Subject: Tracked robot for teaching ROS

We sell robotics kits by catalogue to schools and university labs. Teachers want a tracked floor robot that runs ROS, maps a room with a lidar, follows people with a depth camera, takes spoken commands and shows its work on a touch screen. Please design one for us; we expect to build 1,000 a year.

It works indoors on hard floors and carpet. It should do 0.25 m/s on the level, turn on the spot on carpet, and pass over objects 15 mm high lying between its tracks. Allow 45 W in all, and an hour's running from an 11.1 V pack. Our 12.6 V charger has a 5.5 x 2.1 mm plug. A pupil carries the robot to a shelf bay 350 mm deep, 280 wide and 320 high, so keep it under 4 kg.

The lidar needs a clear view of at least 210 degrees around the front, low enough to see boxes 200 mm high. The camera must look 100 degrees to either side under program control. A standing pupil must be able to read and touch the screen. A 10 N push at any edge of screen or camera must leave nothing bent. Backing into a wall must not switch the robot off.

These units are fixed by our courses:
- Jetson Nano kit, 100 x 80 mm, M2.5 holes on 86 x 58, 40-way header
- lidar on four M2.5 posts, 56 and 40 mm apart, rows 70 apart
- depth camera, 165 x 40 x 30 mm, 280 g, two M3 holes 15 apart in its foot
- 7 inch screen, 165 mm wide, M2.5 holes on 151 x 96
- six-microphone board, 78 mm across, three M2.5 feet on a 64 mm circle

We are a small sheet-metal shop with an assembly bench. We can take on at most four new moulds or dies, and everything is put together by hand.

## Design

**1. What the floor and the pupils ask for**

I size everything at the 4 kg limit, 39 N. Turning on the spot is the hardest duty for the drives. The tracks touch the floor over 176 mm and their centres are 204 mm apart. With a friction of 1 on carpet, the scrubbing moment is 39 × 0.176 / 4 = 1.7 N m, or 8.4 N at each track. The other load case is 10 N on the edge of the screen or camera.

**2. Where lidar, camera and screen go without blocking each other**

A lidar on a mast would see all round, but above the boxes it should find, and the mast would use up the shelf height. I put it on the nose, scanning 143.5 mm above the floor. The camera turns on a hood behind it, with its lenses at 230 mm. Computer, microphones and screen take the rear.

The screen could lie flat on the rear cover, but it is 165 mm wide and would bury the microphones. It stands behind them, leaning 47 degrees from upright over the robot, and faces up and back toward a standing reader.

The hood's sides are cut down ahead of a point 31 mm behind the lidar's axis. They stand 56.5 mm out, so each side is open to 90 + 29 = 119 degrees. Front posts for the roof would stand in the scan. Instead an 8 mm strip of each shoulder runs forward as a visor, about 5 mm above the beam's centre.

**3. One folded hull between the tracks**

Plates on posts would need squaring up at the bench. One folded sheet holds all axles and both motors in line. The hull is 2 mm 5052 aluminium, 140 mm wide. Its inside width of 136 takes two 57 mm gearmotors end to end and leaves 22 mm for their leads.

The battery, 80 × 105 × 20 mm, lies low in the nose, opposite the motors, computer and screen. Around the lower axles, 26 mm up, the walls reach down in lobes of 9 mm radius. That leaves 17 mm to the floor; the battery tray is at 38.5.

The rear flange with switch and charging socket is set 6 mm inside the walls' ends. The rocker ends at 150 mm behind the origin, the walls at 151 and the tracks at 159.

**4. Tracks and drives**

- A moulded belt would need its own tool. A bought nylon link chain has 65 links of 10.6 mm pitch, 42 mm wide, and opens at any pin.
- The sprocket has 18 teeth, so one turn moves 190.8 mm and its pitch radius is 30.5 mm. Its axis is 51.4 mm from the rear wheel's, just over the 31.3 + 20 mm of their outer radii, and a gap between teeth, turned to the wheel, adds about 0.9 mm, so the wheel comes on and off past the teeth. Turning needs 8.4 N × 30.5 mm = 0.26 N m. The 1:90 gearmotor is rated at 0.35; half the reduction would give about half of that and fail.
- Speed is 110 rpm × 11.1/12 × 190.8 mm = 0.32 m/s unloaded. A nearly empty pack, at 9.6 V, still gives 88 rpm × 190.8 mm = 0.28 m/s; with 16 teeth it would be just under 0.25.
- The bridges limit the current, and so the torque to 0.88 N m, a track pull of 29 N.
- Each sprocket is two 2 mm discs of 6061-T6, 17 mm apart, either side of the track's guide horns. A hexagon hub is pressed into the inner disc, so reversing causes no play there.
- Five equal wheels a side, 40 × 11 mm, run between horns 11.6 mm apart. Each has two 686 bearings on an M6 screw. At 3 N m the nut clamps with 3 / (0.2 × 0.006) = 2.5 kN through an aluminium spacer.
- The idler's 6.5 mm slot takes up a whole link.

**5. Turning the camera**

The camera could sit straight on a servo's horn, but the servo's own small bearings would then carry the camera and every knock. A 6908 bearing on the roof, 40 × 62 × 12 mm, takes the tipping of a knock, and only its twist reaches the servo. Spinning the camera up to 330 degrees/s in 0.1 s takes 0.0006 kg m² × 58 rad/s² = 0.035 N m, against 0.65 rated.

The horn slides 0.9 mm either way on the spline, and the roof floats 0.6 mm in its screw holes. The turret therefore centres itself on the servo before the roof is tightened. Tilt uses the camera's own friction hinge, 11 degrees up and 30 down.

**6. Holding the screen**

A 3 mm frame stands on the cover lid, and two 1.5 mm arms carry the screen. The frame's weakest section is a pair of legs 7.3 mm wide beside its window. If a corner push loads one leg alone, the stress is 10 × 122 / (7.3 × 3² / 6) = 111 MPa, against a yield of about 190. In 2 mm sheet it would be 250. An arm is weakest at its lowest slot, where 12 mm of width is left: alone it sees 10 × 48.5 / (12 × 1.5² / 6) = 108 MPa.

**7. Power and leads**

- The pack holds 11.1 × 6 = 67 Wh. At 45 W it gives 1.5 h and 4.1 A, under a 10 A fuse.
- A driver board under the deck carries the fuse, charging guard, 5 V converter, controller and both H-bridges. An expansion board with the inertial sensor plugs onto the computer's header.
- Each supply lead has its own plug family, so none can be swapped.
- Leads cross the deck through three edged openings. The camera's lead hangs in a loop and is tied to a servo post, so panning does not pull its plug.

**8. Making**

- Hull, nose, tray, hood, covers, screen mount, servo plate and turret plates: 5052 sheet, laser-cut, bent where needed and anodised. Camera base: 2 mm steel, made the same way and blackened.
- Sprocket discs: laser-cut, teeth used as cut; the inner one's hexagon is broached.
- Hubs and spacers: turned from 6061-T6 bar.
- Wheels in PA6, camera bracket and microphone case in ABS: three moulds. All need draft; on the wheel it crowns the tread.
- Driver and expansion boards: FR4, reflowed.
- Bought: chains, gearmotors, servo, bearings, battery, USB hub, speaker, antennas, fasteners and the course units.

**9. Assembly and service**

1. Fit nuts, standoffs, small units, switch and socket to the hull, then the lidar.
2. Fit gearmotors and sprockets, then nose, and tray with battery.
3. Bolt on the wheels; fit driver board, computer and expansion board.
4. Fit servo and hood sides. Build the turret on the roof, lower it onto the spline, then tighten the roof.
5. Fit the camera on its bracket.
6. Build covers, lid, microphones and screen as one unit; screw it on from below and plug in.
7. Close the tracks and set the idlers.

The rear cover comes off with the screen on it once four screws and the leads are undone. The driver board comes out from below with the motors in place.

The battery comes out below on its tray, with wheels and tracks in place. The tray's front screws lie between idler and front wheel, their axes 4 mm or more outside both rims, so a 5 mm screwdriver passes; 3.5 mm further back it would foul the front wheel. Notches in the tray's sides let it down past the axle nuts.

**10. Check against the brief**

- Shelf bay: met. Length 314 mm with the idlers fully forward, width 246, height 285.
- Under 4 kg: met, about 3.3 kg without leads (bought items 2.4, made pieces 0.9).
- 0.25 m/s: met at 11.1 V, 0.32 less a few per cent under load. On a nearly empty pack 0.28 leaves about a tenth for load; the tracks' drag has to be measured.
- Turning on carpet: to be tested. Evenly loaded tracks need 0.26 of the rated 0.35 N m; load gathered under the end wheels needs more, and the drives give up to 0.88 for short spells.
- 15 mm objects: met on hard floors, 17 mm; to be tested on carpet, where the tracks' 2 mm cleats sink in and leave just 15. If the hull touches, its lobes must be shallower.
- One hour at 45 W: met, 1.5 h from a new pack.
- 45 W in all: missed at full pull. The 5 V units take 20 W and the bridges pass up to 2 × 1.9 × 11.1 = 42 W. The controller must cap the sum, and turning on carpet be tested under that cap.
- Lidar view: met, 237 degrees, 143.5 mm above the floor. It is blind to the rear.
- Camera: met, 120 degrees each side.
- Screen readable by a standing pupil: to be tested. Touching it upright: missed; fingertips hang at about 0.5 m, the screen ends at 285 mm and the shelf allows 320. Question to the buyer: may pupils stoop?
- 10 N pushes: to be tested. Frame and arms hold by calculation; lid, cover tabs, camera bracket and pan servo need a trial load. At the camera's end the push twists the servo with 10 × 0.0825 = 0.83 N m, over its rated 0.65 but under its peak of 2.
- Backing into a wall: met for the switch. However, the screen's lower edge stands about 1 mm behind the tracks and touches a tall wall first; the frame must move forward by more than that.
- Charger and course units: met, a 5.5 × 2.1 mm socket and each unit's own hole pattern.
- At most four moulds or dies: met, three.

Weak spots:

- The screen gives about 4 mm at 10 N and nods at about 24 Hz (estimates, to be tested). The links pass at that rate near 0.25 m/s, so a stronger mount must raise it well above the 35 links a second of a full pack. It is no handle. Pupils will still lift the robot by it, up to 39 N, and may drop it on a foot. The hull needs a carrying handle and the screen's mount must bear that weight; both have to be worked out.
- The gearbox's own bush carries the overhung sprocket; its life is to be tested.
- There is no separate emergency stop; the main switch cuts the drives. To reach it, a hand goes between the running tracks, so a stop button on top must cut both bridges and the pan servo; its place, out of the turning camera's sweep, is still open.

The model below doesn't have the handle, the stronger screen mount set further forward, the power cap or the stop button. It can't be released without them, nor without the buyer's answer on stooping.

design.py (build123d, millimetres) builds the pieces and their assembly, and ends with product, the parts list, where each made piece names the folder of its shop programs. Its other words: bodies: what moves as one, the first standing still; joins: how the copies of a body hold; joints: a tree, each at 0 in the pose drawn; holds_by: the pair that keeps a setting, or hand, or load; stops: copies that meet at the end of a range; couples: gears, screws, belts and cables; rolls: how it runs on the floor; cables: drawn only; order: each copy with the way it comes from, and how far; show: about six seconds of the product at work; along: threaded on before the wire is fixed; in_place: wound, tied or threaded where it sits; yearly: how many are made in a year; spec: the ratings, loads, sizes and flows of such a product; drives: what moves each axis. Part 1 of 3:

FILE: design.py
"""Tracked ROS robot with lidar, panning depth camera, microphone ring and touch screen.

The nose points to -y and the robot's left to +x. Outlines of side walls are lists of (y, height).
"""

from math import acos, atan2, copysign, cos, degrees, dist, hypot, pi, radians, sin, sqrt, tan, tau

from build123d import *


# ---------------------------------------------------------------- sheet and fasteners
FRAME_T, PLATE, SHEET = 3, 2, 1.5  # screen frame; hull, sprockets and camera base; all other sheet. Each bend's inside radius is one thickness
FIT = 0.15  # play on each side where one cut or bent piece goes into another
CLEAR, CLOSE = {2.5: 2.9, 3: 3.4, 4: 4.5, 6: 6.4}, {2.5: 2.7, 3: 3.2}  # clearance holes, and those that locate
PITCH_OF = {2.5: 0.45, 3: 0.5, 4: 0.7, 6: 1, 8: 1}
PAN_HEAD = {2.5: (5, 2.1), 3: (5.6, 2.4), 4: (8, 3.1), 6: (12, 4.6)}  # ISO 7045: across, high
NUT = {3: (5.5, 2.4), 4: (7, 3.2), 6: (10, 5.2), 8: (10, 2)}  # ISO 4032, and the charging socket's own: across flats, high
LOCK_NUT_H = {3: 4, 4: 5, 6: 7}  # ISO 10511
CLINCH_HOLE, CLINCH_SHANK, CLINCH_BODY = 4.2, 0.9, (6.3, 1.5)  # M3 self-clinching nut, in the joints that carry turret and covers
# Holes tapped in the sheet itself have three turns or more. Their screws lie in shear or hold under 100 N; tightened to 0.3 N m they use half of the thread's strength.
POST_AF = {2.5: 5, 3: 5.5}  # brass standoffs
EDGING, EDGING_LIP = 0.6, 1.5  # grommet strip round the cable ways

# ---------------------------------------------------------------- running gear
TRACK_X, TRACK_W, LINKS, LINK_PITCH = 102, 42, 65, 10.6
KNUCKLE_R, PIN_D, CLEAT_W, CLEAT_L, CLEAT_H = 2, 1.5, 35.4, 2.8, 2
FREE_KNUCKLES = [(1.5, 7), (12, 17.7)]  # from, to across the link, on each side
PINNED_KNUCKLES = [(0, 1.3), (7.3, 11.7), (18, 21)]
HORN_X, HORN_ROOT, HORN_TIP, HORN_H = 6.8, (2, 4.6), (1.2, 2), 10
WHEEL_D, WHEEL_W, RIM_D, WHEEL_HUB_D, WEB, WEB_SINK = 40, 11, 34.5, 21, 2, 1.5
WHEEL_BEARING = (6, 8.2, 11.3, 13, 5)  # 686: bore, inner ring, outer ring's bore, outside, width
RECESS_D, RECESS = 15, 3  # round the axle screw's head
BEARING_GRIP, BEARING_STOP_D, BEARING_STOP_W, WHEEL_BOSS_D = 0.08, 11.8, 0.8, 17.5  # the fit centres the wheel, the rib between the outer rings keeps it on
SHIM_D, HEAD_SHIM, MID_SHIM = 8, 0.5, WHEEL_W - 2 * WHEEL_BEARING[4]
SPACER_D, SPACER_NOSE, SPACER_BORE, SPACER_FLOOR, SPACER_EDGE = 14, 1, 8, 4, 0.3
# The axle nuts are tightened to 3 N m. That is 2.5 kN: 120 MPa on a spacer's nose, 170 beside an idler's slot, and three times the grip that the track's pull needs.
ROAD_Z, ROAD_Y, ROAD_PITCH = WHEEL_D / 2 + 2 * KNUCKLE_R + CLEAT_H, -1, 88
ROAD = [(ROAD_Y + k * ROAD_PITCH, ROAD_Z) for k in (-1, 0, 1)]
IDLER, ROLLER, SPROCKET = (-125.5, 61.5), (38, 83), (124.6, 61)  # the sprocket's place suits a whole number of links, and lets the rear wheel past its teeth
AXLES = [IDLER, *ROAD, ROLLER]
TENSION = (-2.5, 4)  # the idler's travel in its slot takes up one whole link
TEETH, TOOTH_ROOT, TOOTH_TIP, SPROCKET_D = 18, 5, 2.2, 62.6
PITCH_R = LINK_PITCH / 2 / sin(pi / TEETH)
DISC_GAP, TIE_R, TIE_BOSS, DISC_WINDOW = 17, 13, 5, (9.5, 17)
HUB_AF, HUB_L, HUB_BORE, HUB_TAP, HUB_TAP_DRILL = 12, 31, 6, 7, 10
HUB_GRIP, HUB_LEAD = 0.08, (1.3, 0.4)  # press fit across the flats; chamfers on the corners and in the bores
SET_SCREWS_AT = (3, 7.3)  # from the hub's inner end; these, and the screws of sprockets and turret that clamp only metal, are set with threadlocker
GEARBOX_D, GEARBOX_L, CAN_D, CAN_L, ENCODER_L = 37, 24, 33, 22, 11  # JGB37-520
MOTOR_RING, MOTOR_OFF, BOSS_D, BOSS_H, SHAFT_L, FLAT_L, FLAT_AT = 31, 7, 12, 6, 21, 12, 2.5

# ---------------------------------------------------------------- hull, nose and battery tray
HULL_W, DECK_Z, DECK_FRONT, DECK_REAR = 140, 96, -117, 151
WALL_X = HULL_W / 2
PROW_R, LOBE_R, LOBE_W, KEEL_Z, STERN = 14, 9, 19, 28, [(116, 28), (151, 43)]
NOSE_ANGLE = 45
SLOT_FIRST, SLOT_PITCH, SLOT_W, SLOT_Z, SLOT_LEAN = -68, 20.5, 8.5, 47, 0.92
SLOT_HEIGHTS = [18, 12, 12, 12, 12]
FRONT_WINDOW = [(-111, 54), (-104, 47.5), (-81, 47.5), (-58, 72), (-102, 72), (-109, 64)]
REAR_WINDOW = [(52, 53), (58.5, 46.5), (95, 46.5), (90, 60.5), (56.5, 60.5)]
SPARE_HOLE = (131, 85)
CABLE_WAYS = [(0, 37, 72, 24), (0, 128, 60, 14), (34.5, -35, 12, 24)]  # in the deck: x, y, wide, long
DECK_WINDOWS = [(0, 85, 74, 56), (0, 78, 110, 26), (0, -75.5, 54, 59), (0, -40, 28, 34), (0, 1, 28, 32), (-37, -33, 20, 28)]  # for air and lightness
WINDOW_R = 4
PANEL_W, PANEL_Z, SWITCH_AT, SWITCH_CUT, JACK_AT = 76, 70, (-22, 81), (19.2, 13), (22, 81)  # rear flange
PANEL_Y, PANEL_BAY = DECK_REAR - 6, 120  # the flange stands in a bay of the deck, so that tracks and walls meet an obstacle before the rocker does
NOSE_L, NOSE_TIP, NOSE_SHOULDER, NOSE_TO_IDLER = 30, 38, 50, 27.5
VENT_X, VENT_L, VENT_W, VENT_ROWS = 45.5, 29, 4.5, (7, 15, 23)
NOSE_HOLES_X, NOSE_SLOT_L = (6.5, 18), 16
NOSE_FLANGE = [(-3.5, 4.5), (-3.5, 12.5), (9, 12.5), (14, 8.5), (24, 8.5), (26.5, 6), (NOSE_L, 6)]  # down the slope, deep; the last step clears the idler's nut
NOSE_SCREWS = [(0, 9), (6, 5.3), (22.3, 5.3)]  # the first is deeper, clear of the bend
TRAY_Z, TRAY_FRONT, TRAY_REAR, TRAY_LIP, TRAY_RECESS = 38.5, -112, 4, 8.5, (52, 4)
TRAY_SCREWS_Y, TRAY_SCREW_H = (-105.5, -31), 5  # a screwdriver reaches the front ones between idler and front wheel
TRAY_NOTCH = (58, 15)  # from this x outward, and so long, at the front and middle axle nuts
TRAY_WINDOWS = [(44.5, -45, 31, 62), (-44.5, -45, 31, 62), (0, -18, 48, 26)]
BATTERY, BATTERY_FRONT, PAD, PAD_Y = (80, 105, 20), -101, (56, 60, 1.5), -63

# ---------------------------------------------------------------- hood and rear cover, heights above the deck
SHOULDER_ANGLE = 45
STRIP, LUG = 4.5, 6  # feet and roof flanges are narrow strips, with a lug that reaches so far to each side of a screw
HOOD_X, HOOD_KNEE, HOOD_H, HOOD_FOOT_X, HOOD_TAB_X = 56.5, 45, 60, 42, 32
HOOD_FRONT = [(-117, 18.5), (-105.5, 29.5), (-50, 40)]
HOOD_BACK = [(36.5, 41.5), (21, 19.5)]
VISOR_FRONT, VISOR_W = -115, 8
HOOD_WINDOWS = [[(-95.5, 19.5), (-91.5, 23), (-51, 25), (-50.5, 19.5)], [(-46.5, 25.5), (-35, 27), (-27, 19), (-45.5, 19)],
                [(-22.5, 37.5), (-3, 37.5), (-18.5, 19.5), (-29, 30)]]
HOOD_FRONT_SCREW = (46.5, -112.5)
HOOD_REAR_SCREW = (46.5, 16)  # from under the deck
ROOF_X, ROOF_SCREWS = 41, [(36.3, -110.5), (36.3, 32)]
ROOF_HOLE = 4.2  # the roof floats 0.6 each way: the servo's spline centres the turret, and only then are these screws tightened
ROOF_VENT_Y, ROOF_VENT_X, ROOF_VENT, ROOF_BAR, ARROW_Y, ARROW_R = -70, 14, (7, 40), 5, -102, 4.5
COVER_X, COVER_KNEE, COVER_H, COVER_FOOT_X = 68, 49, 64, 54.5
COVER_TABS = [(44, 13), (34, 15)]  # inner edge, length; the rear one reaches under the screen frame's foot
COVER_FRONT = [(47, 33), (56, 41)]
COVER_BACK = [(146, 26), (141, 21)]
COVER_WINDOWS = [[(61.5, 34.5), (72, 34.5), (81, 24.5), (75.5, 19), (57, 29.5)], [(55.5, 24.5), (71, 16), (55.5, 16)],
                 [(78.5, 34.5), (135, 34.5), (132.5, 29.5), (86, 27)]]
COVER_FOOT_SCREWS = [(59.5, 52), (59.5, 99)]  # from under the deck, so that the cover lifts off with the screen on it
LID_X, LID_SCREWS, LID_WINDOW = 54, [(48, 61), (48, 141.5)], (46, 48)
ROOF_Z, LID_Z = DECK_Z + HOOD_H + SHEET, DECK_Z + COVER_H + SHEET  # their top faces

# ---------------------------------------------------------------- lidar, heights above the deck
LIDAR_Y, HEAD_D, HEAD_FROM, HEAD_TO, SCAN_H = -81, 70, 32.3, 56.5, 47.5
LIDAR_FRONT, LIDAR_X, LIDAR_WAIST_Y, LIDAR_FRAME, LIDAR_POST = -31, 31, 20, (26.5, 32), 5.5
LIDAR_POSTS = [(s * x, y) for x, y in ((28, -28), (20, 42)) for s in (1, -1)]  # RPLIDAR A1 pattern: 56 and 40 across, 70 between the rows
LIDAR_SWITCHES, LIDAR_KEY, LIDAR_SOCKET = [(-2, -28.5), (13, -28.5)], (-26, -13), (24, 12)  # on its base plate
LIDAR_MOTOR_Y, LIDAR_MOTOR_D, PULLEY_D, BELT_H, BELT_D = 46, 32, 18, 36.5, 1.5

# ---------------------------------------------------------------- pan turret and camera
PAN_Y, PAN_RANGE = -4, 120
PAN_BEARING = (40, 47, 55, 62, 12)  # 6908
RETAINER_D, RETAINER_BORE, RETAINER_SCREW_R, TURRET_DISC_D, CLAMP_SCREW_R = 77, 56, 32.6, 46, 18.4
HORN_D, HORN_SCREW_R, HORN_T, HORN_HUB, DISC_BORE = 20, 7, 2.5, 2, 7  # disc horn, and the bore that its pilot enters
SPLINE_D, SPLINE_ROOT, SPLINE_TEETH, SPLINE_H = 5.9, 5.4, 25, 3.8  # 25-tooth servo spline
SERVO, SERVO_AXIS, SERVO_UP, SERVO_COLLAR, SERVO_EARS, SERVO_HOLES = (20, 40, 40), 10, 11.5, 1.6, 54, (10, 48)
SERVO_POST_L, SERVO_POSTS, SERVO_PLATE, SERVO_ARM = 40, [(s * 21, y) for y in (-15, 17) for s in (1, -1)], (15, 41), 11  # the plate's side and rear edges, and the width of its arms
TURRET_Z = ROOF_Z + PAN_BEARING[4] + SHEET  # top of the upper disc
BASE_W, BASE_L, BASE_H, SIDE_SCREW_Y, SIDE_SCREW_H = 23, 19, 9, 4, 5.8
BRACKET_H, BRACKET_W, BRACKET_WALL, BRACKET_LIP, ARCH_H = 25, 36, 2, 1, 9.5
BRACKET_SIDE = [(-24, 21), (-12.5, ARCH_H), (8, ARCH_H), (28, 22.5)]  # its underside, from the front
BRACKET_LEGS, SIDE_BORE, LEG_SEAT = (42, BASE_L), 5.3, BASE_W / 2 + FIT + BRACKET_WALL + 0.05
RIB_W, RIB_BESIDE, RIB_LEAD = 0.8, 2, 3.5  # crush ribs in the legs: wide, from a screw's axis, height of the lead-in
CAMERA_SCREWS_Y, CAMERA_BOSS = (0, 15), (6.2, 9.4)
# The six screws through the bracket go in dry, and are tightened to 0.1 N m.
FOOT_W, FOOT_H, FOOT_FRONT, FOOT_L = 61, 13, -20.5, 55.5
TILT_Y, TILT_H, NECK_W, NECK_LUG, TILT_DOWN = -16, 3, 21, 6, 30
CAMERA, CAMERA_FRONT = (165, 40, 30), -9.5  # Astra depth camera; its front from the tilt axis
LENSES_X, LENS_D, PORTS_X, MICS_X = (-36.3, 10.8, 37.2), 15, -21.4, 61
TILT_UP = degrees(2 * atan2(TILT_H, CAMERA[1] + CAMERA_FRONT))
FOOT_Z = TURRET_Z + BRACKET_H
TILT_AT = (0, PAN_Y + TILT_Y, FOOT_Z + FOOT_H + TILT_H)

# ---------------------------------------------------------------- microphones, antennas and screen
MIC_Y, MIC_D, MIC_H, MIC_WALL, MIC_OPENING, MIC_PORT = 101, 86, 17.5, 2, 60, (8, 4)
MICS, MIC_VENTS_H, MIC_VENT, MIC_VENT_DEPTH = 6, (3.4, 6.4, 9.4), (18, 1.4), 16
MIC_EAR, MIC_EAR_D, MIC_EAR_H, MIC_POST_X, MIC_POST_D, MIC_POST_H = (49, 24), 10, 9, 39, 8, 18.5
MIC_PINHOLE_R, MIC_PINHOLE_D = 36.5, 2  # in the top, between the ports
MIC_BOARD_D, MIC_BOARD_H, MIC_FEET_R = 78, 13.5, 32
DRAFT = 1
ANTENNA_AT, ANTENNA_SWING, ANTENNA_KNEE, ANTENNA_L = (39, 61.5), 33, 30.5, 90
SMA_D, SMA_PITCH, SMA_HOLE = 6.35, 25.4 / 36, 6.5  # RP-SMA bulkhead, 1/4-36 UNS
LEAN, FRAME_Y, FRAME_KNEE, LEG_X, FRAME_FOOT_Y = 47, 150, 33, 43.3, 130.5
FRAME_SCREWS = [(38.5, 134.5), (38.5, 142.5)]  # from below, through the cover's tab and the lid into the foot
FRAME_WINDOW, FRAME_WINDOW_H, FRAME_CHAMFER = (72, 19), 19, 6
# on the screen's slope: x, and up from the frame's knee
FRAME_X, FRAME_L, FRAME_SLOT, FRAME_SLOT_UP, FRAME_SPARE = 70.5, 40.5, (90, 11), 19.5, (37.5, 31.5)
ARM_BOLTS = [(65.3, 12), (65.3, 28)]
ARM_X, ARM_UP, ARM_SPARE = (51.5, 82), (-1.5, 111.5), (60, 106)
ARM_SLOT_X, ARM_SLOT, ARM_SLOTS_UP = 67.3, (18.5, 4), (62.5, 75, 87.5)
SCREEN_SCREWS, SCREEN_POST_L = [(75.5, 7), (75.5, 103)], 6
SCREEN_W, SCREEN_BOARD, SCREEN_PANEL, SCREEN_T, SCREEN_BOX = 165, (-1.5, 111), (6, 109), 11, (91, 41.5, 111, 7)
BOX_SCREWS, BOX_SWITCH_UP, PORT_X = [(x, up) for x in (-41.5, 27) for up in (45.5, 103)], 56, 40  # on the video board, whose sockets open to the robot's right
HDMI_AT, TOUCH_AT, SUPPLY_AT = (94, 4.8), (78, 4.3), (67, 4.3)  # up, and the axis above the video board: the plugs pass in front of the arm
HDMI, MICRO_USB = ((13.9, 4.45, 9), (18, 8, 20)), ((6.85, 1.8, 5.5), (10.6, 7, 20))  # shell and grip of the HDMI A and USB micro-B plugs: wide, thick, long
SOCKET_GRIP = 0.04  # a socket's spring fingers squeeze the plug's shell

# ---------------------------------------------------------------- electronics
STACK_Y, STACK_HOLES, STACK_POST_L, BOARD_T = 87, (86, 58), 10, 1.6  # Jetson Nano hole pattern
COMPUTER_X, COMPUTER_Y, SINK, SINK_Y = (-53, 47), (-34, 46), (59, 40, 17), -2  # its edges, from the middle of its holes
COMPUTER_PORTS = {"supply": (40.5, 9, 13.5, 11, 1), "video": (22, 18, 17, 16, 2), "usb 1": (3.5, 14, 17, 16, 2), "usb 2": (-12.5, 14, 17, 16, 2),
                  "network": (-30.5, 16, 17, 14, 1), "service": (-46, 8, 6, 4.8, 1)}  # x, wide, long, high, mouths
# The Jetson's 40-way header lies on the network port's side. Pin 1 is in the outer row, at the ports' end.
HEADER_AT, HEADER_PITCH, HEADER_ROWS, HEADER_BAR, HEADER_PIN, HEADER_SOCKET = (-49, 0), 2.54, 20, 2.5, (0.64, 6), (5, 8.5)
EXPANSION_POST_L = HEADER_BAR + HEADER_SOCKET[1]
DRIVER_BOARD, DRIVER_REAR_Y = (94, 66), 10  # the rear screws stand ahead of the gearmotors, so that the board comes out from below with these in place
EXPANSION_L, SINK_CUT, SOCKET_CUT = 66, (62, 19), (78.5, 29)
DRIVER_PLUGS = {"battery": (-32, -25), "switch": (-3, -25), "charger": (-41, -10), "five volts": (27, -25), "servo": (10, -26),
                "left motor": (-22, 13), "right motor": (22, 13), "host": (-41, 0), "hub supply": (40, -2.5)}  # on the board, which hangs face down
LINK_PLUG = (39, -6)  # on the expansion board
SPEAKER, SPEAKER_Y, USB_HUB, USB_HUB_Y = (60, 30, 14), -82, (72, 22, 15), -3
ADAPTER, ADAPTER_AT, ADAPTER_PORT = (30, 18, 9), (52, -56), 5.5  # lengthwise beside the wall, its socket toward the empty middle of the hull
EAR, EAR_T, USB_PITCH, USB_LOW, USB_GRIP = 4, 2.5, 17, 5, 28  # the hub's plugs lie side by side under the servo posts' studs, with 46 free behind the hub
CAMERA_LEAD_D, TIE_Z = 3.5, DECK_Z + 24
COMPUTER_Z = DECK_Z + STACK_POST_L
EXPANSION_Z = COMPUTER_Z + BOARD_T + EXPANSION_POST_L
DRIVER_Z = DECK_Z - PLATE - STACK_POST_L

SIDES = (1, -1)
UP, DOWN = (Align.CENTER, Align.CENTER, Align.MIN), (Align.CENTER, Align.CENTER, Align.MAX)
CUT = Mode.SUBTRACT


# ---------------------------------------------------------------- patterns and sheet-metal features
def both(points):
    """The points and their mirror images in x."""
    return [(s * x, y) for s in SIDES for x, y in points]


def ring(radius, count, start=0):
    return [(radius * cos(radians(start) + k * tau / count), radius * sin(radians(start) + k * tau / count)) for k in range(count)]


def outline(points, radius=0.0, sharp=()):
    """A face from its corners, rounded except for those whose numbers are in sharp."""
    face = Face(Wire.make_polygon(points))
    face = face if face.normal_at().Z > 0 else Face(Wire.make_polygon(points[::-1]))
    keep = [Vector(*points[k]) for k in sharp]
    corners = [v for v in face.vertices() if all((Vector(v) - p).length > 1e-6 for p in keep)]
    return face.fillet_2d(radius, corners) if radius else face


def box(x0, x1, y0, y1, radius=0.0, sharp=()):
    return outline([(x0, y0), (x1, y0), (x1, y1), (x0, y1)], radius, sharp)


def bend(plane, at, x0, x1, angle, thickness):
    """Adds a bend to the flange that lies on plane, at its edge y = at, toward +z if the angle is positive. Returns the next flange's plane."""
    way = 1 if angle > 0 else -1
    axis = Axis(plane.from_local_coords((0, at, thickness / 2 + way * 1.5 * thickness)), plane.x_dir * way)
    section = Face(Wire.make_polygon([plane.from_local_coords((x, at, z)) for x, z in ((x0, 0), (x1, 0), (x1, thickness), (x0, thickness))]))
    revolve(section, axis, abs(angle))
    origin = Vertex(plane.from_local_coords((0, at, 0))).rotate(axis, abs(angle)).center()
    return Plane(origin, plane.x_dir, plane.z_dir.rotate(Axis((0, 0, 0), axis.direction), abs(angle)))


def holes(points, d):
    """Round holes in the sketch that is being drawn."""
    for point in points:
        add(Pos(*point) * Face(Wire.make_circle(d / 2)), mode=CUT)


def windows(places):
    """Openings with round corners in the sketch that is being drawn."""
    for x, y, wide, long in places:
        add(box(x - wide / 2, x + wide / 2, y - long / 2, y + long / 2, WINDOW_R), mode=CUT)


STACK_FRONT, STACK_REAR, DRIVER_REAR = (both([(STACK_HOLES[0] / 2, y)]) for y in (-STACK_HOLES[1] / 2, STACK_HOLES[1] / 2, DRIVER_REAR_Y))
STACK, DRIVER_HOLES = STACK_FRONT + STACK_REAR, STACK_FRONT + DRIVER_REAR
HEADER_PINS = [(HEADER_AT[0] + side * HEADER_PITCH, HEADER_AT[1] + ((HEADER_ROWS - 1) / 2 - row) * HEADER_PITCH) for row in range(HEADER_ROWS) for side in (-0.5, 0.5)]  # from pin 1
KEY_TIE, *TIES = ring(TIE_R, 3, -90)  # one standoff is M2.5, in holes that no M3 passes, so the discs go together only with their teeth in line
MOTOR_HOLES = [(x, y - MOTOR_OFF) for x, y in ring(MOTOR_RING / 2, 6)]
SERVO_MIDDLE = SERVO[1] / 2 - SERVO_AXIS
SERVO_SCREWS = both([(SERVO_HOLES[0] / 2, SERVO_MIDDLE + s * SERVO_HOLES[1] / 2) for s in SIDES])
MIC_EARS = both([(MIC_EAR[0], s * MIC_EAR[1]) for s in SIDES])
UNIT_SCREWS = both([(SPEAKER[0] / 2 + EAR, SPEAKER_Y), (USB_HUB[0] / 2 + EAR, USB_HUB_Y)]) + [(ADAPTER_AT[0], ADAPTER_AT[1] + s * (ADAPTER[0] / 2 + EAR)) for s in SIDES]
SLOPE = Vector(0, -cos(radians(NOSE_ANGLE)), -sin(radians(NOSE_ANGLE)))
NOSE_OUT = Vector(0, SLOPE.Z, -SLOPE.Y)
NOSE_PLANE = Plane(Vector(0, *IDLER) + NOSE_OUT * PROW_R - SLOPE * NOSE_TO_IDLER, (-1, 0, 0), NOSE_OUT)  # y runs down the slope
NOSE_BOLTS = [tuple(NOSE_PLANE.from_local_coords((0, down, -deep)))[1:] for down, deep in NOSE_SCREWS]
TRAY_BOLTS = [(y, TRAY_Z + TRAY_SCREW_H) for y in TRAY_SCREWS_Y]
SCREEN_PLANE = Plane((0, FRAME_Y, LID_Z + FRAME_KNEE), (-1, 0, 0), (0, cos(radians(LEAN)), sin(radians(LEAN))))  # the frame's front face


# ---------------------------------------------------------------- hull
def make_hull():
    """Deck with two side walls and a rear flange. The origin is on the floor under it."""
    flat, top, panel = WALL_X - 2 * PLATE, DECK_Z - 2 * PLATE, PANEL_Y - 2 * PLATE
    prow = Vector(0, *IDLER) + NOSE_OUT * PROW_R
    brow = prow.Y + (top - prow.Z) / tan(radians(NOSE_ANGLE))
    with BuildPart() as hull:
        with BuildSketch(Plane.YZ.offset(WALL_X - PLATE)):
            chin = atan2(ROAD[0][1] - IDLER[1], ROAD[0][0] - IDLER[0]) - acos((PROW_R - LOBE_R) / dist(IDLER, ROAD[0]))
            on = lambda centre, r, a: (centre[0] + r * cos(a), centre[1] + r * sin(a))
            lobes = [p for y, z in ROAD for p in ((y - LOBE_W, KEEL_Z), on((y, z), LOBE_R, -0.75 * pi), on((y, z), LOBE_R, -0.25 * pi), (y + LOBE_W - 4, KEEL_Z))]
            add(outline([(brow, top), (prow.Y, prow.Z), on(IDLER, PROW_R, chin), on(ROAD[0], LOBE_R, chin), *lobes[2:], *STERN, (DECK_REAR, top)]))
            with Locations(IDLER):
                Circle(PROW_R)
            with Locations(*ROAD):
                Circle(LOBE_R)
            for k, high in enumerate(SLOT_HEIGHTS):
                y, lean = SLOT_FIRST + k * SLOT_PITCH, SLOT_LEAN * high
                add(outline([(y, SLOT_Z), (y + SLOT_W, SLOT_Z), (y + SLOT_W + lean, SLOT_Z + high), (y + lean, SLOT_Z + high)], 0.6), mode=CUT)
            add([outline(FRONT_WINDOW, 1), outline(REAR_WINDOW, 1)], mode=CUT)
            with Locations((IDLER[0] + sum(TENSION) / 2, IDLER[1])):
                SlotCenterToCenter(TENSION[1] - TENSION[0], CLEAR[6], mode=CUT)
            with Locations((SPROCKET[0], SPROCKET[1] - MOTOR_OFF)):
                SlotCenterToCenter(2 * MOTOR_OFF, BOSS_D + 0.4, 90, mode=CUT)
            holes([*ROAD, ROLLER], CLEAR[6])
            holes([*((SPROCKET[0] + y, SPROCKET[1] + z) for y, z in MOTOR_HOLES), SPARE_HOLE], CLEAR[3])
            holes(NOSE_BOLTS + TRAY_BOLTS, CLEAR[2.5])
        extrude(amount=PLATE)
        bend(Plane((0, 0, DECK_Z), (0, 1, 0), (0, 0, -1)), flat, brow, DECK_REAR, 90, PLATE)
        mirror(about=Plane.YZ)
        deck = Plane.XY.offset(DECK_Z - PLATE)
        with BuildSketch(deck):
            add(box(-flat, flat, brow, DECK_REAR))
            add(box(1 - flat, flat - 1, DECK_FRONT, brow, 2, (2, 3)))
            add(box(-PANEL_BAY / 2, PANEL_BAY / 2, panel, DECK_REAR, WINDOW_R, (2, 3)), mode=CUT)
            with Locations(*both([(PANEL_W / 2 + PLATE / 2, panel)])):
                SlotOverall(3 * PLATE, PLATE, 90, mode=CUT)  # bend reliefs
            windows(CABLE_WAYS + DECK_WINDOWS)
            holes([(x, STACK_Y + y) for x, y in STACK_FRONT] + [(x, LIDAR_Y + y) for x, y in LIDAR_POSTS], CLEAR[2.5])
            holes(both([HOOD_REAR_SCREW, *COVER_FOOT_SCREWS]), CLEAR[3])
            holes([(x, PAN_Y + y) for x, y in SERVO_POSTS], CLINCH_HOLE)
            holes(both([HOOD_FRONT_SCREW]), 3)  # tapped
            holes(UNIT_SCREWS + [(x, STACK_Y + y) for x, y in STACK_REAR + DRIVER_REAR], 2.5)  # tapped
        extrude(amount=PLATE)
        bend(deck, panel, -PANEL_W / 2, PANEL_W / 2, -90, PLATE)
        with BuildSketch(Plane.XZ.offset(-PANEL_Y)):
            add(box(-PANEL_W / 2, PANEL_W / 2, PANEL_Z, top, 4, (2, 3)))
            with Locations(SWITCH_AT):
                Rectangle(*SWITCH_CUT, mode=CUT)  # 21 x 15 rocker switch
            holes([JACK_AT], 8.2)  # M8 panel socket
        extrude(amount=PLATE)
    return hull.part


def make_nose():
    """Sloping front plate. The origin is the middle of its top edge, on the outer face; y runs down the slope."""
    flat = WALL_X - PLATE - FIT - 2 * SHEET
    with BuildPart() as nose:
        bend(Plane((0, 0, 0), (0, 1, 0), (0, 0, -1)), flat, 0, NOSE_L, 90, SHEET)
        with BuildSketch(Plane.YZ.offset(flat + SHEET)):
            edge = [(0, 2 * SHEET), (0, NOSE_FLANGE[0][1]), *NOSE_FLANGE, (NOSE_L, 2 * SHEET)]
            add(outline([(down, -deep) for down, deep in edge], 1, (0, 1, -1)))
            holes([(down, -deep) for down, deep in NOSE_SCREWS], 2.5)  # tapped
        extrude(amount=SHEET)
        mirror(about=Plane.YZ)
        with BuildSketch():
            add(outline([(-flat, 0), (flat, 0), (flat, NOSE_L), (NOSE_SHOULDER, NOSE_L), (0, NOSE_TIP), (-NOSE_SHOULDER, NOSE_L), (-flat, NOSE_L)], 10, (0, 1, 2, 6)))
            with Locations(*both([(VENT_X, y) for y in VENT_ROWS])):
                SlotOverall(VENT_L, VENT_W, mode=CUT)
            with Locations((0, VENT_ROWS[1])):
                SlotOverall(NOSE_SLOT_L, 3, 90, mode=CUT)
            holes(both([(x, VENT_ROWS[1]) for x in NOSE_HOLES_X]), 3.2)
        extrude(amount=-SHEET)
    return nose.part


def make_battery_tray():
    """Belly plate under the battery. The origin is on its underside."""
    flat, (recess_x, recess) = WALL_X - PLATE - 2 * SHEET, TRAY_RECESS
    with BuildPart() as tray:
        bend(Plane((0, 0, SHEET), (0, 1, 0), (0, 0, -1)), flat, TRAY_FRONT, TRAY_REAR, -90, SHEET)
        with BuildSketch(Plane.YZ.offset(flat + SHEET)):
            add(box(TRAY_FRONT, TRAY_REAR, 2 * SHEET, TRAY_LIP, 1, (0, 1)))
            holes([(y, TRAY_SCREW_H) for y in TRAY_SCREWS_Y], 2.5)  # tapped
        extrude(amount=SHEET)
        mirror(about=Plane.YZ)
        with BuildSketch():
            front = [(flat, TRAY_FRONT), (recess_x + recess, TRAY_FRONT), (recess_x, TRAY_FRONT + recess)]
            add(outline([(flat, TRAY_REAR), *front, *((-x, y) for x, y in front[::-1]), (-flat, TRAY_REAR)], 2, (0, 1, -2, -1)))
            windows(TRAY_WINDOWS)
        extrude(amount=SHEET)
        for s in SIDES:
            for y, _ in ROAD[:2]:  # lets the tray down past the axle nuts
                extrude(box(s * TRAY_NOTCH[0], s * WALL_X, y - TRAY_NOTCH[1] / 2, y + TRAY_NOTCH[1] / 2, 1.5), TRAY_LIP + 1, both=True, mode=CUT)
    return tray.part


# ---------------------------------------------------------------- hood and rear cover
SETBACK = 2 * SHEET * tan(radians(SHOULDER_ANGLE) / 2)  # from a shoulder's outer corner to the end of its bend


def shoulder_length(knee, high):
    return (high - knee) / cos(radians(SHOULDER_ANGLE)) - 2 * SETBACK


def tab_root(x, knee, high):
    """The x at which the tab on top of a shoulder turns flat."""
    return x - (high - knee) * tan(radians(SHOULDER_ANGLE)) - SETBACK


def lugged_flange(y0, y1, root, tip, screws):
    """A strip from y0 to y1 along the bend at root, with a lug out to tip at each screw. The first screw is at the front end."""
    strip, ys = root + copysign(STRIP, tip - root), sorted(y for _, y in screws)
    gaps = [p for a, b in zip(ys, ys[1:]) for p in ((a + LUG, tip), (a + LUG, strip), (b - LUG, strip), (b - LUG, tip))]
    end = [(y1, tip)] if y1 < ys[-1] + LUG else [(ys[-1] + LUG, tip), (ys[-1] + LUG, strip), (y1, strip)]
    return outline([(y0, root), (y0, tip), *gaps, *end, (y1, root)], 1.5, (0, -1))


def side_wall(x, knee, front, back, foot_x, screws, nuts, openings):
    """Adds the foot, the upright wall and the shoulder's bend of a left side panel. Returns the shoulder's plane."""
    foot, wall = Plane((0, 0, SHEET), (0, 1, 0), (0, 0, -1)), Plane.YZ.offset(x - SHEET)
    y0, y1, top = front[0][0], back[-1][0], knee - SETBACK
    with BuildSketch(foot) as sketch:
        add(lugged_flange(y0, y1, x - 2 * SHEET, foot_x, screws + nuts))
        holes([(y, across) for across, y in screws], CLEAR[3])
        holes([(y, across) for across, y in nuts], CLINCH_HOLE)
    extrude(sketch.sketch, SHEET)
    bend(foot, x - 2 * SHEET, y0, y1, -90, SHEET)
    with BuildSketch(wall) as sketch:
        add(outline([(y0, 2 * SHEET), *front, (front[-1][0], top), (back[0][0], top), *back, (y1, 2 * SHEET)], 2, (0, len(front) + 1, len(front) + 2, -1)))
        add([outline(opening, 0.4) for opening in openings], mode=CUT)
    extrude(sketch.sketch, SHEET)
    return bend(wall, top, front[-1][0], back[0][0], -SHOULDER_ANGLE, SHEET)


def make_left_cheek():
    """Side of the hood, cut back at the lidar's height under a visor. The origin is on the deck's centre line."""
    slant, root, front, rear = shoulder_length(HOOD_KNEE, HOOD_H), tab_root(HOOD_X, HOOD_KNEE, HOOD_H), HOOD_FRONT[-1][0], HOOD_BACK[0][0]
    with BuildPart() as cheek:
        shoulder = side_wall(HOOD_X, HOOD_KNEE, HOOD_FRONT, HOOD_BACK, HOOD_FOOT_X, [HOOD_FRONT_SCREW], [HOOD_REAR_SCREW], HOOD_WINDOWS)
        with BuildSketch(shoulder):
            add(outline([(front, 0), (rear, 0), (rear, slant), (VISOR_FRONT, slant), (VISOR_FRONT, slant - VISOR_W), (front, slant - VISOR_W)], 2, range(4)))
        extrude(amount=SHEET)
        with BuildSketch(bend(shoulder, slant, VISOR_FRONT, rear, SHOULDER_ANGLE - 90, SHEET)):
            add(lugged_flange(VISOR_FRONT, rear, 0, root - HOOD_TAB_X, ROOF_SCREWS))
            holes([(y, root - x) for x, y in ROOF_SCREWS], 3)  # tapped
        extrude(amount=SHEET)
    return cheek.part


def make_right_cheek():
    with BuildPart() as cheek:
        add(make_left_cheek())
        mirror(about=Plane.YZ, mode=Mode.REPLACE)
    return cheek.part


def make_roof():
    with BuildPart() as roof:
        with BuildSketch():
            add(box(-ROOF_X, ROOF_X, VISOR_FRONT, HOOD_BACK[0][0], 3))
            with Locations(*both([(ROOF_VENT_X, ROOF_VENT_Y)])):
                RectangleRounded(*ROOF_VENT, 0.8, mode=CUT)
            with Locations((0, ROOF_VENT_Y)):
                Rectangle(2 * ROOF_VENT_X, ROOF_BAR, mode=CUT)
            add(Pos(0, ARROW_Y) * outline(ring(ARROW_R, 3, -90), 0.5), mode=CUT)
            holes([(0, PAN_Y)], RETAINER_BORE)  # only the bearing's outer ring lies on the roof
            holes([(x, PAN_Y + y) for x, y in ring(RETAINER_SCREW_R, 4, 45)], CLINCH_HOLE)
            holes(both(ROOF_SCREWS), ROOF_HOLE)
        extrude(amount=SHEET)
    return roof.part


def make_left_cover():
    """Side of the computer's cover. The origin is on the deck's centre line."""
    slant, root, front, rear = shoulder_length(COVER_KNEE, COVER_H), tab_root(COVER_X, COVER_KNEE, COVER_H), COVER_FRONT[-1][0], COVER_BACK[0][0]
    (front_x, front_l), (rear_x, rear_l) = COVER_TABS
    with BuildPart() as cover:
        shoulder = side_wall(COVER_X, COVER_KNEE, COVER_FRONT, COVER_BACK, COVER_FOOT_X, [], COVER_FOOT_SCREWS, COVER_WINDOWS)
        with BuildSketch(shoulder):
            add(box(front, rear, 0, slant))
            add(box(front + front_l, rear - rear_l, slant - SHEET, slant, 0.7, (2, 3)), mode=CUT)  # bend relief
        extrude(amount=SHEET)
        for y0, y1, tip, (x, y), passed in ((front, front + front_l, front_x, LID_SCREWS[0], []), (rear - rear_l, rear, rear_x, LID_SCREWS[1], FRAME_SCREWS)):
            with BuildSketch(bend(shoulder, slant, y0, y1, SHOULDER_ANGLE - 90, SHEET)):
                add(box(y0, y1, 0, root - tip, 1.5, (0, 1)))
                holes([(y, root - x)], 3)  # tapped
                holes([(along, root - across) for across, along in passed], CLEAR[3])
            extrude(amount=SHEET)
    return cover.part


def make_right_cover():
    with BuildPart() as cover:
        add(make_left_cover())
        mirror(about=Plane.YZ, mode=Mode.REPLACE)
    return cover.part


def make_cover_lid():
    with BuildPart() as lid:
        with BuildSketch():
            add(box(-LID_X, LID_X, COVER_FRONT[-1][0] - 1, COVER_BACK[0][0] + 1, 3))
            windows([(0, MIC_Y, *LID_WINDOW)])  # the microphones' lead
            holes(both(LID_SCREWS + FRAME_SCREWS), CLEAR[3])
            holes(both([ANTENNA_AT]), SMA_HOLE)
            holes([(x, MIC_Y + y) for x, y in ring(MIC_FEET_R, 3, -90)], CLEAR[2.5])
            holes([(x, MIC_Y + y) for x, y in MIC_EARS], 3)  # tapped
        extrude(amount=SHEET)
    return lid.part


# ---------------------------------------------------------------- screen mount and microphone case
def make_screen_frame():
    """Foot, upright with a window, and a leaning head for the arms. The origin is on the lid, at y = 0."""
    # The legs beside the window reach 0.6 of their yield at 19 N on the screen's top edge, or at a knock of 9 g.
    setback = FRAME_T * tan(radians(LEAN) / 2)
    heel, top, upright = FRAME_Y - FRAME_T, FRAME_KNEE - setback, Plane.XZ.offset(-FRAME_Y - FRAME_T)
    with BuildPart() as frame:
        with BuildSketch():
            add(box(-LEG_X, LEG_X, FRAME_FOOT_Y, heel, 2, (2, 3)))
            holes([(0, MIC_Y)], MIC_D + 2)
            holes(both(FRAME_SCREWS), 3)  # tapped
        extrude(amount=FRAME_T)
        bend(Plane.XY, heel, -LEG_X, LEG_X, 90, FRAME_T)
        with BuildSketch(upright):
            add(box(-LEG_X, LEG_X, 2 * FRAME_T, top))
            with BuildSketch(mode=CUT) as window:
                with Locations((0, FRAME_WINDOW_H)):
                    Rectangle(*FRAME_WINDOW)
                chamfer(window.vertices(), FRAME_CHAMFER)
                fillet(window.vertices(), 2)
        extrude(amount=FRAME_T)
        with BuildSketch(bend(upright, top, -LEG_X, LEG_X, LEAN, FRAME_T)):
            add(box(-LEG_X, LEG_X, 0, FRAME_T))
            add(box(-FRAME_X, FRAME_X, FRAME_T, FRAME_L - setback, 4))
            with Locations((0, FRAME_SLOT_UP - setback)):
                SlotOverall(*FRAME_SLOT, mode=CUT)
            holes([(x, up - setback) for x, up in both(ARM_BOLTS)], CLEAR[4])
            holes([(x, up - setback) for x, up in both([FRAME_SPARE])], CLEAR[3])
        extrude(amount=FRAME_T)
    return frame.part


def make_screen_arm():
    """One piece for both sides, turned over. The origin is on the screen's centre line."""
    with BuildPart() as arm:
        with BuildSketch():
            add(box(*ARM_X, *ARM_UP, 4))
            with Locations(*[(ARM_SLOT_X, up) for up in ARM_SLOTS_UP]):
                SlotOverall(*ARM_SLOT, mode=CUT)
            holes(ARM_BOLTS, CLEAR[4])
            holes(SCREEN_SCREWS, CLEAR[2.5])
            holes([ARM_SPARE], CLEAR[3])
        extrude(amount=SHEET / 2, both=True)
    return arm.part


def mic_case_outside():
    """The microphone case before it is hollowed."""
    with BuildPart() as body:
        with BuildSketch():
            Circle(MIC_D / 2)
        extrude(amount=MIC_H, taper=DRAFT)
        for y in (MIC_EAR[1], -MIC_EAR[1]):
            with BuildSketch():
                with Locations((0, y)):
                    SlotCenterToCenter(2 * MIC_EAR[0], MIC_EAR_D)
            extrude(amount=MIC_EAR_H, taper=DRAFT)
            with Locations(*[(s * MIC_POST_X, y, MIC_EAR_H) for s in SIDES]):
                Cone(MIC_POST_D / 2, MIC_POST_D / 2 - 0.2, MIC_POST_H - MIC_EAR_H, align=UP)
                Cone(1.9, 2.1, MIC_POST_H - MIC_EAR_H, align=UP, mode=CUT)
        with Locations(*[(x, y, MIC_WALL) for x, y in MIC_EARS]):
            Cone(3.1, 3.25, MIC_EAR_H - MIC_WALL, align=UP, mode=CUT)  # counterbores
    return body.part


def mic_case_inside():
    """The room under the microphone case, with the hollows of its lugs"""
    with BuildPart() as room:
        with BuildSketch():
            Circle(MIC_D / 2 - MIC_WALL)
        extrude(amount=MIC_H - MIC_WALL, taper=DRAFT)
        for y in (MIC_EAR[1], -MIC_EAR[1]):
            with BuildSketch():
                with Locations((0, y)):
                    SlotOverall(2 * (MIC_EAR[0] - MIC_EAR_D / 2), MIC_EAR_D - 2 * MIC_WALL)
            extrude(amount=MIC_EAR_H - MIC_WALL, taper=DRAFT)
    return room.part


def mic_vents(side):
    """The slits under the ports on one side (0 is +x, 90 is +y), each cut along that side's direction."""
    # Four side cores draw them instead of six radial ones
    skews = [radians(port - side) for port in range(0, 360, 360 // MICS) if abs(port - side) < 45]
    with BuildPart() as vents:
        for skew in skews:
            with BuildSketch(Plane.YZ.offset(MIC_D / 2 + 0.5)):
                with Locations(*[(MIC_D / 2 * sin(skew), high) for high in MIC_VENTS_H]):
                    Rectangle(MIC_VENT[0] * cos(skew), MIC_VENT[1])
            extrude(amount=-MIC_VENT_DEPTH, taper=DRAFT / 2)
    return vents.part.rotate(Axis.Z, side)


def make_mic_case():
    with BuildPart() as case:
        add(mic_case_outside())
        add(mic_case_inside(), mode=CUT)
        with Locations((0, 0, MIC_H - MIC_WALL)):
            Cylinder(MIC_OPENING / 2, MIC_WALL, align=UP, mode=CUT)
            with PolarLocations(MIC_PINHOLE_R, MICS, 180 / MICS):
                Cylinder(MIC_PINHOLE_D / 2, MIC_WALL, align=UP, mode=CUT)
        with BuildSketch(Plane.XY.offset(MIC_H - MIC_PORT[1])):
            with PolarLocations(MIC_D / 2, MICS):
                SlotOverall(MIC_D - MIC_OPENING - 2 * MIC_WALL - 1, MIC_PORT[0])
        extrude(amount=MIC_PORT[1], taper=-DRAFT, mode=CUT)
        add([mic_vents(side) for side in range(0, 360, 90)], mode=CUT)
        with Locations(*MIC_EARS):
            Cylinder(CLEAR[3] / 2, MIC_WALL, align=UP, mode=CUT)
    return case.part


# ---------------------------------------------------------------- turret
def make_servo_plate():
    """Carries the pan servo on four posts. The origin is on the pan axis"""
    (waist, rear), arm = SERVO_PLATE, SERVO_ARM / 2
    side = [p for x, y in SERVO_POSTS[::2] for p in ((waist, y - arm), (x + arm, y - arm), (x + arm, y + arm), (waist, y + arm))][1:] + [(waist, rear)]
    with BuildPart() as plate:
        with BuildSketch():
            add(outline(side + [(-x, y) for x, y in side[::-1]], 3))
            with Locations((0, SERVO_MIDDLE)):
                RectangleRounded(SERVO[0] + 2 * FIT, SERVO[1] + 2 * FIT, 1, mode=CUT)  # locates the servo's case
            with Locations((0, SERVO[1] - SERVO_AXIS)):
                SlotOverall(7, 3.5, 90, mode=CUT)  # lets its lead through
            holes(SERVO_POSTS, CLOSE[3])
            holes(SERVO_SCREWS, CLEAR[3])
        extrude(amount=SHEET)
    return plate.part


def turret_disc(clamp_d, *patterns):
    with BuildPart() as disc:
        with BuildSketch():
            Circle(TURRET_DISC_D / 2)
            for pattern in patterns:
                holes(*pattern)
            holes(ring(CLAMP_SCREW_R, 4, 45), clamp_d)  # these screws also centre the disc in the bearing's bore
        extrude(amount=SHEET)
    return disc.part


def make_lower_disc():
    return turret_disc(CLINCH_HOLE, (ring(HORN_SCREW_R, 4), CLEAR[3]), ([(0, 0)], DISC_BORE))


def make_upper_disc():
    return turret_disc(CLEAR[3], (ring(HORN_SCREW_R, 4, 45), CLINCH_HOLE))

def make_retainer():
    with BuildPart() as retainer:
        with BuildSketch():
            Circle(RETAINER_D / 2)
            Circle(RETAINER_BORE / 2, mode=CUT)
            holes(ring(RETAINER_SCREW_R, 4, 45), CLEAR[3])
        extrude(amount=SHEET)
    return retainer.part


def make_camera_base():
    """Steel channel on the upper disc, its threads as long as a nut's. The origin is on the pan axis."""
    flat = BASE_W / 2 - 2 * PLATE
    with BuildPart() as base:
        bend(Plane((0, 0, PLATE), (0, 1, 0), (0, 0, -1)), flat, -BASE_L / 2, BASE_L / 2, -90, PLATE)
        with BuildSketch(Plane.YZ.offset(flat + PLATE)):
            add(box(-BASE_L / 2, BASE_L / 2, 2 * PLATE, BASE_H, 2, (0, 1)))
            holes(both([(SIDE_SCREW_Y, SIDE_SCREW_H)]), 2.5)  # tapped
        extrude(amount=PLATE)
        mirror(about=Plane.YZ)
        with BuildSketch():
            Rectangle(2 * flat, BASE_L)
            holes(ring(HORN_SCREW_R, 4, 45), CLEAR[3])
        extrude(amount=PLATE)
    return base.part


def bracket_body(wall):
    """Wedge and legs of the camera bracket, less a wall's thickness; both narrow downward."""
    (front, _), (rear, _), side = BRACKET_SIDE[0], BRACKET_SIDE[-1], Plane.XY.offset(BRACKET_H)
    with BuildPart() as body:
        with BuildSketch(side):
            add(box(wall - BRACKET_W / 2, BRACKET_W / 2 - wall, FOOT_FRONT if wall else front, rear - wall))
        extrude(amount=-BRACKET_H, taper=DRAFT)
        with BuildSketch(Plane.YZ):
            add(outline([(front, 2 * BRACKET_H), *BRACKET_SIDE, (rear, 2 * BRACKET_H)]))
            if wall:
                offset(amount=-wall, kind=Kind.INTERSECTION)
        extrude(amount=BRACKET_W, both=True, mode=Mode.INTERSECT)
        with BuildSketch(side):
            RectangleRounded(BRACKET_LEGS[0] - 2 * wall, BRACKET_LEGS[1] - 2 * wall, 1.5 - wall / 2)
        extrude(amount=wall - BRACKET_H, taper=DRAFT)
        with BuildSketch(Plane.XZ):  # the arch over the base
            add(outline(both([(BASE_W / 2 + FIT + wall + 0.1, 0)])[::-1] + both([(BASE_W / 2 + FIT + wall, ARCH_H + wall)])))
        extrude(amount=BRACKET_LEGS[1], both=True, mode=CUT)
    return body.part


def bracket_inside():
    """The bracket's hollow, which the camera's foot covers"""
    with BuildPart() as room:
        add(bracket_body(BRACKET_WALL))
        with Locations(*[(0, y, BRACKET_H) for y in CAMERA_SCREWS_Y]):
            Cone(CAMERA_BOSS[1] / 2 + 0.3, CAMERA_BOSS[1] / 2, BRACKET_H - ARCH_H, align=DOWN, mode=CUT)
    return room.part


def bracket_pins(start, d):
    """Two round holes across the left leg, from start outward."""
    with BuildPart() as pins:
        with BuildSketch(Plane.YZ.offset(start)):
            with Locations(*both([(SIDE_SCREW_Y, SIDE_SCREW_H)])):
                Circle(d / 2)
        extrude(amount=BRACKET_LEGS[0] / 2 - start)
    return pins.part


def bracket_side_holes():
    """The ways for the heads of two screws through the left leg's outer wall, and for their shanks through its inner wall, which they clamp to the base."""
    return bracket_pins(LEG_SEAT + BRACKET_WALL, SIDE_BORE), bracket_pins(BASE_W / 2 + FIT, CLEAR[2.5])


def make_camera_bracket():
    """Hollow wedge on two legs that straddle the base. The origin is on the pan axis, at the base's underside."""
    with BuildPart() as bracket:
        add(bracket_body(0))
        add(bracket_inside(), mode=CUT)
        with BuildSketch(Plane.XY.offset(BRACKET_H)):  # lip in front of the camera's foot
            add(box(-BRACKET_W / 2, BRACKET_W / 2, BRACKET_SIDE[0][0], FOOT_FRONT - 0.2))
        extrude(amount=BRACKET_LIP, taper=DRAFT)
        with Locations(*[(0, y, BRACKET_H - BRACKET_WALL) for y in CAMERA_SCREWS_Y]):
            Cone(CAMERA_BOSS[0] / 2 + 0.3, CAMERA_BOSS[0] / 2, BRACKET_H - ARCH_H, align=DOWN, mode=CUT)
            Cylinder(CLEAR[3] / 2, BRACKET_WALL, align=UP, mode=CUT)
        crest, root = BASE_W / 2, BASE_W / 2 + 2 * FIT
        for y in [s * SIDE_SCREW_Y + way * RIB_BESIDE for s in SIDES for way in SIDES]:  # the ribs take up the base's play, so that the screws don't bend the legs
            with BuildSketch(Plane.XZ.offset(y)):
                add([outline([(s * root, 0), (s * root, ARCH_H), (s * crest, ARCH_H), (s * crest, RIB_LEAD)]) for s in SIDES])
            extrude(amount=RIB_W / 2, both=True)
        for pins in bracket_side_holes():
            add([pins, pins.mirror(Plane.YZ)], mode=CUT)
    return bracket.part


# ---------------------------------------------------------------- running gear
def sprocket_blank():
    """Toothed disc with three windows. The track's knuckles lie on the root circle, between the teeth."""
    root, tip = PITCH_R - KNUCKLE_R - 0.03, SPROCKET_D / 2
    foot = sqrt(root**2 - (TOOTH_ROOT / 2) ** 2) - 0.2
    with BuildSketch() as disc:
        Circle(root)
        with PolarLocations(0, TEETH, 180 / TEETH):
            add(outline([(foot, -TOOTH_ROOT / 2), (tip, -TOOTH_TIP / 2), (tip, TOOTH_TIP / 2), (foot, TOOTH_ROOT / 2)], 0.8, (0, 3)))
        with BuildSketch(mode=CUT) as openings:
            Circle(DISC_WINDOW[1])
            Circle(DISC_WINDOW[0], mode=CUT)
            holes([KEY_TIE, *TIES], 2 * TIE_BOSS)
            fillet(openings.vertices(), 0.6)
        holes(TIES, CLEAR[3])
        holes([KEY_TIE], CLOSE[2.5])
    return disc.sketch


def make_outer_disc():
    with BuildPart() as disc:
        with BuildSketch():
            add(sprocket_blank())
            Circle(CLEAR[3] / 2, mode=CUT)
        extrude(amount=PLATE)
    return disc.part


def make_inner_disc(flats=HUB_AF - HUB_GRIP):
    """The hub is pressed into its broached hexagon, which takes all the torque without play"""
    with BuildPart() as disc:
        with BuildSketch():
            add(sprocket_blank())
            RegularPolygon(flats / 2, 6, major_radius=False, mode=CUT)
        extrude(amount=PLATE)
    return disc.part


def drill_point(d):
    return d / 2 / tan(radians(59))


HUB_SEAT = WALL_X - PLATE + SHAFT_L - (TRACK_X + DISC_GAP / 2 - HUB_L)  # with the shaft's end on the bore's floor, the teeth run in the middle of the track's windows


def make_hub():
    """Hexagon coupling for a 6 mm D shaft. The origin is at its inner end."""
    tap_drill, corner, (lead, mouth) = 3 - PITCH_OF[3], HUB_AF / sqrt(3), HUB_LEAD
    with BuildPart() as hub:
        with BuildSketch():
            RegularPolygon(HUB_AF / 2, 6, major_radius=False)
        extrude(amount=HUB_L)
        with BuildSketch(Plane.XZ):
            add(outline([(0, 0), (HUB_BORE / 2 + mouth, 0), (HUB_BORE / 2, mouth), (HUB_BORE / 2, HUB_SEAT), (0, HUB_SEAT)]))
            add(outline([(r, HUB_L - z) for r, z in ((0, 0), (1.5 + mouth, 0), (1.5, mouth), (1.5, HUB_TAP), (tap_drill / 2, HUB_TAP), (tap_drill / 2, HUB_TAP_DRILL), (0, HUB_TAP_DRILL + drill_point(tap_drill)))]))
            for z, way in ((0, 1), (HUB_L, -1)):  # lead-in chamfers
                add(outline([(corner - lead, z), (corner + lead, z), (corner + lead, z + 2 * lead * way)]))
        revolve(axis=Axis.Z, mode=CUT)
        with BuildSketch(Plane.XZ):
            with Locations(*[(0, z) for z in SET_SCREWS_AT]):
                Circle(1.5)  # tapped
        extrude(amount=-HUB_AF / 2, mode=CUT)
    return hub.part


def make_wheel():
    """Road wheel, idler and upper roller, with its outer side up. The tread is crowned by its draft."""
    half, seat, stop, slope = WHEEL_W / 2, (WHEEL_BEARING[3] - BEARING_GRIP) / 2, BEARING_STOP_D / 2, tan(radians(DRAFT))
    web_top, web_under, mouth, end = half - WEB_SINK, half - WEB_SINK - WEB, half - RECESS, -half - RECESS
    tread, deep = WHEEL_D / 2 - half * slope, (web_under + half) * slope
    bore = [(seat + 0.3, end), (seat, end + 0.3), (seat, -RECESS - BEARING_STOP_W / 2), (stop, -RECESS - BEARING_STOP_W / 2), (stop, -RECESS + BEARING_STOP_W / 2),
            (seat, -RECESS + BEARING_STOP_W / 2), (seat, mouth - 0.3), (seat + 0.3, mouth)]
    outer = [(RECESS_D / 2, mouth), (RECESS_D / 2 + RECESS * slope, half), (WHEEL_HUB_D / 2 - WEB_SINK * slope, half), (WHEEL_HUB_D / 2, web_top),
             (RIM_D / 2, web_top), (RIM_D / 2 + WEB_SINK * slope, half), (tread, half)]
    inner = [(tread, -half), (tread - WEB + deep, -half), (tread - WEB, web_under), (WHEEL_BOSS_D / 2 + deep, web_under), (WHEEL_BOSS_D / 2, end)]
    with BuildPart() as wheel:
        with BuildSketch(Plane.XZ):
            add(outline([(WHEEL_D / 2, 0), *inner, *bore, *outer], 0.5, [0, *range(len(inner) + 1, len(inner) + len(bore) + 1)]))
        revolve(axis=Axis.Z)
    return wheel.part


BEARINGS_X = TRACK_X - RECESS  # the middle of a wheel's two bearings
SPACER_L = BEARINGS_X - WHEEL_W / 2 - WALL_X


def make_spacer():
    """Backs the hull's wall right under the nut's face; its nose bears on the inner ring only."""
    r, shoulder, floor, edge = SPACER_D / 2, SPACER_L - SPACER_NOSE, SPACER_L - SPACER_FLOOR, SPACER_EDGE
    cone = drill_point(SPACER_BORE) - drill_point(CLEAR[6])
    with BuildPart() as spacer:
        with BuildSketch(Plane.XZ):
            add(outline([(SPACER_BORE / 2, 0), (r - edge, 0), (r, edge), (r, shoulder - edge), (r - edge, shoulder), (WHEEL_BEARING[1] / 2, shoulder), (WHEEL_BEARING[1] / 2, SPACER_L),
                         (CLEAR[6] / 2, SPACER_L), (CLEAR[6] / 2, floor + cone), (SPACER_BORE / 2, floor)]))  # drilled out for lightness
        revolve(axis=Axis.Z)
    return spacer.part


def track_pins():
    """The (y, z) of the pins of a taut track, from the back of the sprocket over the top."""
    wheels = [(SPROCKET, PITCH_R), *((centre, WHEEL_D / 2 + KNUCKLE_R) for centre in (ROLLER, IDLER, ROAD[0], ROAD[-1]))]
    leaves = [atan2(b[1] - a[1], b[0] - a[0]) - acos((ra - rb) / dist(a, b)) for (a, ra), (b, rb) in zip(wheels, wheels[1:] + wheels[:1])]
    path = []
    for ((y, z), r), start, end in zip(wheels + wheels[:1], [0, *leaves], [*leaves, 1]):
        turn = (end - start) % tau
        path += [(y + r * cos(start + turn * k / 90), z + r * sin(start + turn * k / 90)) for k in range(91)]

    def walk(pitch):
        pins, k = [path[0]], 1
        while len(pins) <= LINKS:
            while dist(pins[-1], path[k]) < pitch:
                k += 1
            (ay, az), (by, bz), (py, pz) = path[k - 1], path[k], pins[-1]
            length = hypot(by - ay, bz - az)
            uy, uz = (by - ay) / length, (bz - az) / length
            along = (py - ay) * uy + (pz - az) * uz + sqrt(pitch**2 - ((py - ay) * uz - (pz - az) * uy) ** 2)
            pins.append((ay + along * uy, az + along * uz))
        return pins

    pitch = LINK_PITCH
    for _ in range(4):  # the play of the pins takes up the last hundredths
        pitch -= (walk(pitch)[-1][1] - SPROCKET[1]) / LINKS
    return walk(pitch)[:-1]


def track_link():
    """One link: it turns on the pin at the origin and grips the next, along +y; z points into the loop."""
    r, free, pinned = KNUCKLE_R, 0, LINK_PITCH
    with BuildPart() as link:
        with Locations((0, free + r + 0.2, -r)):
            Box(TRACK_W / 2, LINK_PITCH - 2 * r - 0.4, r + 0.3, align=Align.MIN)  # shoe
        for y, spans, way in ((free, FREE_KNUCKLES, 1), (pinned, PINNED_KNUCKLES, -1)):
            for x0, x1 in spans:
                with BuildSketch(Plane.YZ.offset(x0)):
                    with Locations((y, 0)):
                        Circle(r)
                    edge = x1 == TRACK_W / 2
                    add(box(y, y + way * (LINK_PITCH - r - 0.2 if edge else r + 1), -r - 0.2 * (y == free), r if edge else 0.3))
                    holes([(y, 0)], PIN_D + 0.2 * (y == free))
                extrude(amount=x1 - x0)
        with Locations((DISC_GAP / 2 + PLATE / 2, free + r, -r)):
            Box(PLATE + 1.2, LINK_PITCH - 2 * r - 0.2, 2 * r, align=(Align.CENTER, Align.MIN, Align.MIN), mode=CUT)  # window for the sprocket
        with Locations((0, free, -r - CLEAT_H)):
            Box(CLEAT_W / 2, CLEAT_L, CLEAT_H - 0.2, align=Align.MIN)
        for size, high in ((HORN_ROOT, 0), (HORN_TIP, HORN_H)):
            with BuildSketch(Plane.XY.offset(high)):
                with Locations((HORN_X, LINK_PITCH / 2)):
                    Rectangle(*size)
        loft()
        mirror(about=Plane.YZ)
    return link.part.solid()


def make_track():
    """Bought link track, drawn closed round the wheels. The origin is on the floor under its middle plane."""
    link, pins = track_link(), track_pins()
    return Part([link.moved(Location((0, *a), (degrees(atan2(b[1] - a[1], b[0] - a[0])), 0, 0))) for a, b in zip(pins, pins[1:] + pins[:1])]
                + [Solid.make_cylinder(PIN_D / 2 - 0.02, TRACK_W - 1, Plane(((1 - TRACK_W) / 2, *a), z_dir=(1, 0, 0))) for a in pins])


# ---------------------------------------------------------------- circuit boards
def make_driver_board():
    """Fuses, charging guard, 5 V converter, controller and two H-bridges"""
    with BuildPart() as board:
        with BuildSketch():
            RectangleRounded(*DRIVER_BOARD, 3)
            holes(DRIVER_HOLES, CLOSE[2.5])
        extrude(amount=BOARD_T)
    return board.part
